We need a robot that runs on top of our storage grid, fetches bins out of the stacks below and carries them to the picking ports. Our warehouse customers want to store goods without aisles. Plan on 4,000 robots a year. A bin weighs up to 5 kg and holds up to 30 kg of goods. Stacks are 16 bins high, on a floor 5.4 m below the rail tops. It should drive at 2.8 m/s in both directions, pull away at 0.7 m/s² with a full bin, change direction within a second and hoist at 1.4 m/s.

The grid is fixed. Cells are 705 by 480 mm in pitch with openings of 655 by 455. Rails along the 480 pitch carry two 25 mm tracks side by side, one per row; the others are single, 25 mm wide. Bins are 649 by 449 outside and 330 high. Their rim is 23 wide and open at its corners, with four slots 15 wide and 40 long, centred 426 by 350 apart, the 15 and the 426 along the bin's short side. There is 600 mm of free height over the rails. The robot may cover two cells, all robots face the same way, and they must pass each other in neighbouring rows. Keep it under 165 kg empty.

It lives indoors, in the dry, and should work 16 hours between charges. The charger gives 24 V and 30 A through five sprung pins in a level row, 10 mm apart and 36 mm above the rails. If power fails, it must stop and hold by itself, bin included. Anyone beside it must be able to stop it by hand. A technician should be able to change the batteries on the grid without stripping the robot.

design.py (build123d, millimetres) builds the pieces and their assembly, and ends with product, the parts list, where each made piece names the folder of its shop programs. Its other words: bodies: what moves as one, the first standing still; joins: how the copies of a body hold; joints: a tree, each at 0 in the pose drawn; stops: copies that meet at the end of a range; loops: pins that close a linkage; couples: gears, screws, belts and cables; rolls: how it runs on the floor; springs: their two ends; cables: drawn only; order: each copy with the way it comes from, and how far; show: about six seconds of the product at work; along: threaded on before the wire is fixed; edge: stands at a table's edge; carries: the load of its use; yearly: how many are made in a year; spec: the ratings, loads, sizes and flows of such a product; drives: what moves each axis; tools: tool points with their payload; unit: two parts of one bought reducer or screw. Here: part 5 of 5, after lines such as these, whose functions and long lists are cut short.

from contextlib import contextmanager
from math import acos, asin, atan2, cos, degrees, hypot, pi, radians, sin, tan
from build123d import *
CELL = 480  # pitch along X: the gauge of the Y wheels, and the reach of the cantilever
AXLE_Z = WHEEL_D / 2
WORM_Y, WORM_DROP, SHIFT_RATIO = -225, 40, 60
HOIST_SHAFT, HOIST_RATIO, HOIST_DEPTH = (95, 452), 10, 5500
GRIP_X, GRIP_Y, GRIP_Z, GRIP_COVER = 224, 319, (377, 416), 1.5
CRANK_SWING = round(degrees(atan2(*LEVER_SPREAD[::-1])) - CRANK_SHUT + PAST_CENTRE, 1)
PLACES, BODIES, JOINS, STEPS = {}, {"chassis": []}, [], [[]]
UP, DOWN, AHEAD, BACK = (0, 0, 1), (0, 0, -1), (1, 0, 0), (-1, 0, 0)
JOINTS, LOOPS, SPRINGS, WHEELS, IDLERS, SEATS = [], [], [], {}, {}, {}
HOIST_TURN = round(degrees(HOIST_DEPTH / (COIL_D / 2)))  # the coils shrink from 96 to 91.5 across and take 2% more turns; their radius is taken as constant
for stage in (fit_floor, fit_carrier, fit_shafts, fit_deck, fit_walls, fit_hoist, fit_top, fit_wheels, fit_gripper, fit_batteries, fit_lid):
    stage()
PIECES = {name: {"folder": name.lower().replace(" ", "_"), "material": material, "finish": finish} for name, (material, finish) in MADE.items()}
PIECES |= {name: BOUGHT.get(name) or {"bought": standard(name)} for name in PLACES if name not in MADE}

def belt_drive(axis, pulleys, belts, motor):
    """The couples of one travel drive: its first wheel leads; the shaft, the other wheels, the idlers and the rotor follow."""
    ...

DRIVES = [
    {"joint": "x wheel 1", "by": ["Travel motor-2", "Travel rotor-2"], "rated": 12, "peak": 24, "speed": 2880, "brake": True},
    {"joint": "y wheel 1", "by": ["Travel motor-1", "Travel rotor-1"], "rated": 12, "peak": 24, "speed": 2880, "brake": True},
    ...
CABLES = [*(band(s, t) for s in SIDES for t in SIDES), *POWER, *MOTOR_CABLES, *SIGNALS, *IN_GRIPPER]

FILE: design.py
product = {
    "name": "Cantilever grid storage robot",
    "yearly": 4000,
    "pieces": PIECES,
    "bodies": BODIES,
    "joins": JOINS,
    "joints": JOINTS,
    "loops": LOOPS,
    "couples": [
        *belt_drive("x", ["Drive pulley-3", "Drive pulley-4"], ["X wheel belt-1", "X wheel belt-2", "X motor belt-1"], 2),
        *belt_drive("y", ["Drive pulley-1", "Drive pulley-2"], ["Y wheel belt-1", "Y wheel belt-2", "Y motor belt-1"], 1),
        {"follows": "shift rotor", "drive": "shift", "ratio": SHIFT_RATIO, "between": ["Shift rotor-1", "Shift output-1"], "unit": True},
        {"follows": "hoist rotor", "drive": "hoist", "ratio": HOIST_RATIO, "between": ["Hoist rotor-1", "Hoist output-1"], "unit": True},
        {"follows": "lift", "drive": "hoist", "ratio": HOIST_DEPTH / HOIST_TURN, "drum": "Band-1"},
        *({"follows": f"inner hooks {n}", "drive": f"outer hooks {n}", "ratio": 1, "between": [f"Hook gear-{2 * n}", f"Hook gear-{2 * n - 1}"]} for n in (1, 2)),
    ],
    "springs": SPRINGS,
    "stops": [{"joint": f"grip {n}", "at": CRANK_SWING, "between": [f"Gripper crank-{n}", "Gripper frame-1"]} for n in (1, 2)],
    "drives": DRIVES,
    "rolls": {"along": list(AHEAD), "wheels": [[name, wheel["tyre"]] for name, wheel in WHEELS.items() if name.startswith("x")], "driven_by": "x wheel 1"},
    "edge": [1, 0, CELL / 2 + 12.5],  # the open cell under the cantilever
    "tools": [{"on": "Gripper frame-1", "at": [CELL, 0, GRIP_Z[0]], "payload_kg": 35}],
    "carries": [{"on": [f"{which} blade-{k}" for which in ("Outer", "Inner") for k in (1, 2, 3, 4)], "newtons": 345}],
    "cables": CABLES,
    "order": STEPS[0],
    "show": [
        {"move": {"shift": 90}, "seconds": 0.6},
        {"move": {"x wheel 1": round(degrees(CELL / AXLE_Z))}, "seconds": 1.3},
        {"move": {"shift": 0}, "seconds": 0.5},  # it hoists only on the Y wheels; the show keeps the body at one height, so they stop at the rails
        {"move": {"hoist": 450}, "seconds": 1},
        {"move": {f"grip {n}": CRANK_SWING for n in (1, 2)}, "seconds": 0.4},
        {"move": {"hoist": 0}, "seconds": 1},
        {"move": {"y wheel 1": 620}, "seconds": 1.2},
    ],
    "spec": {"size": [963, 700, 545], "grams": 148000, "volts": 24},
}
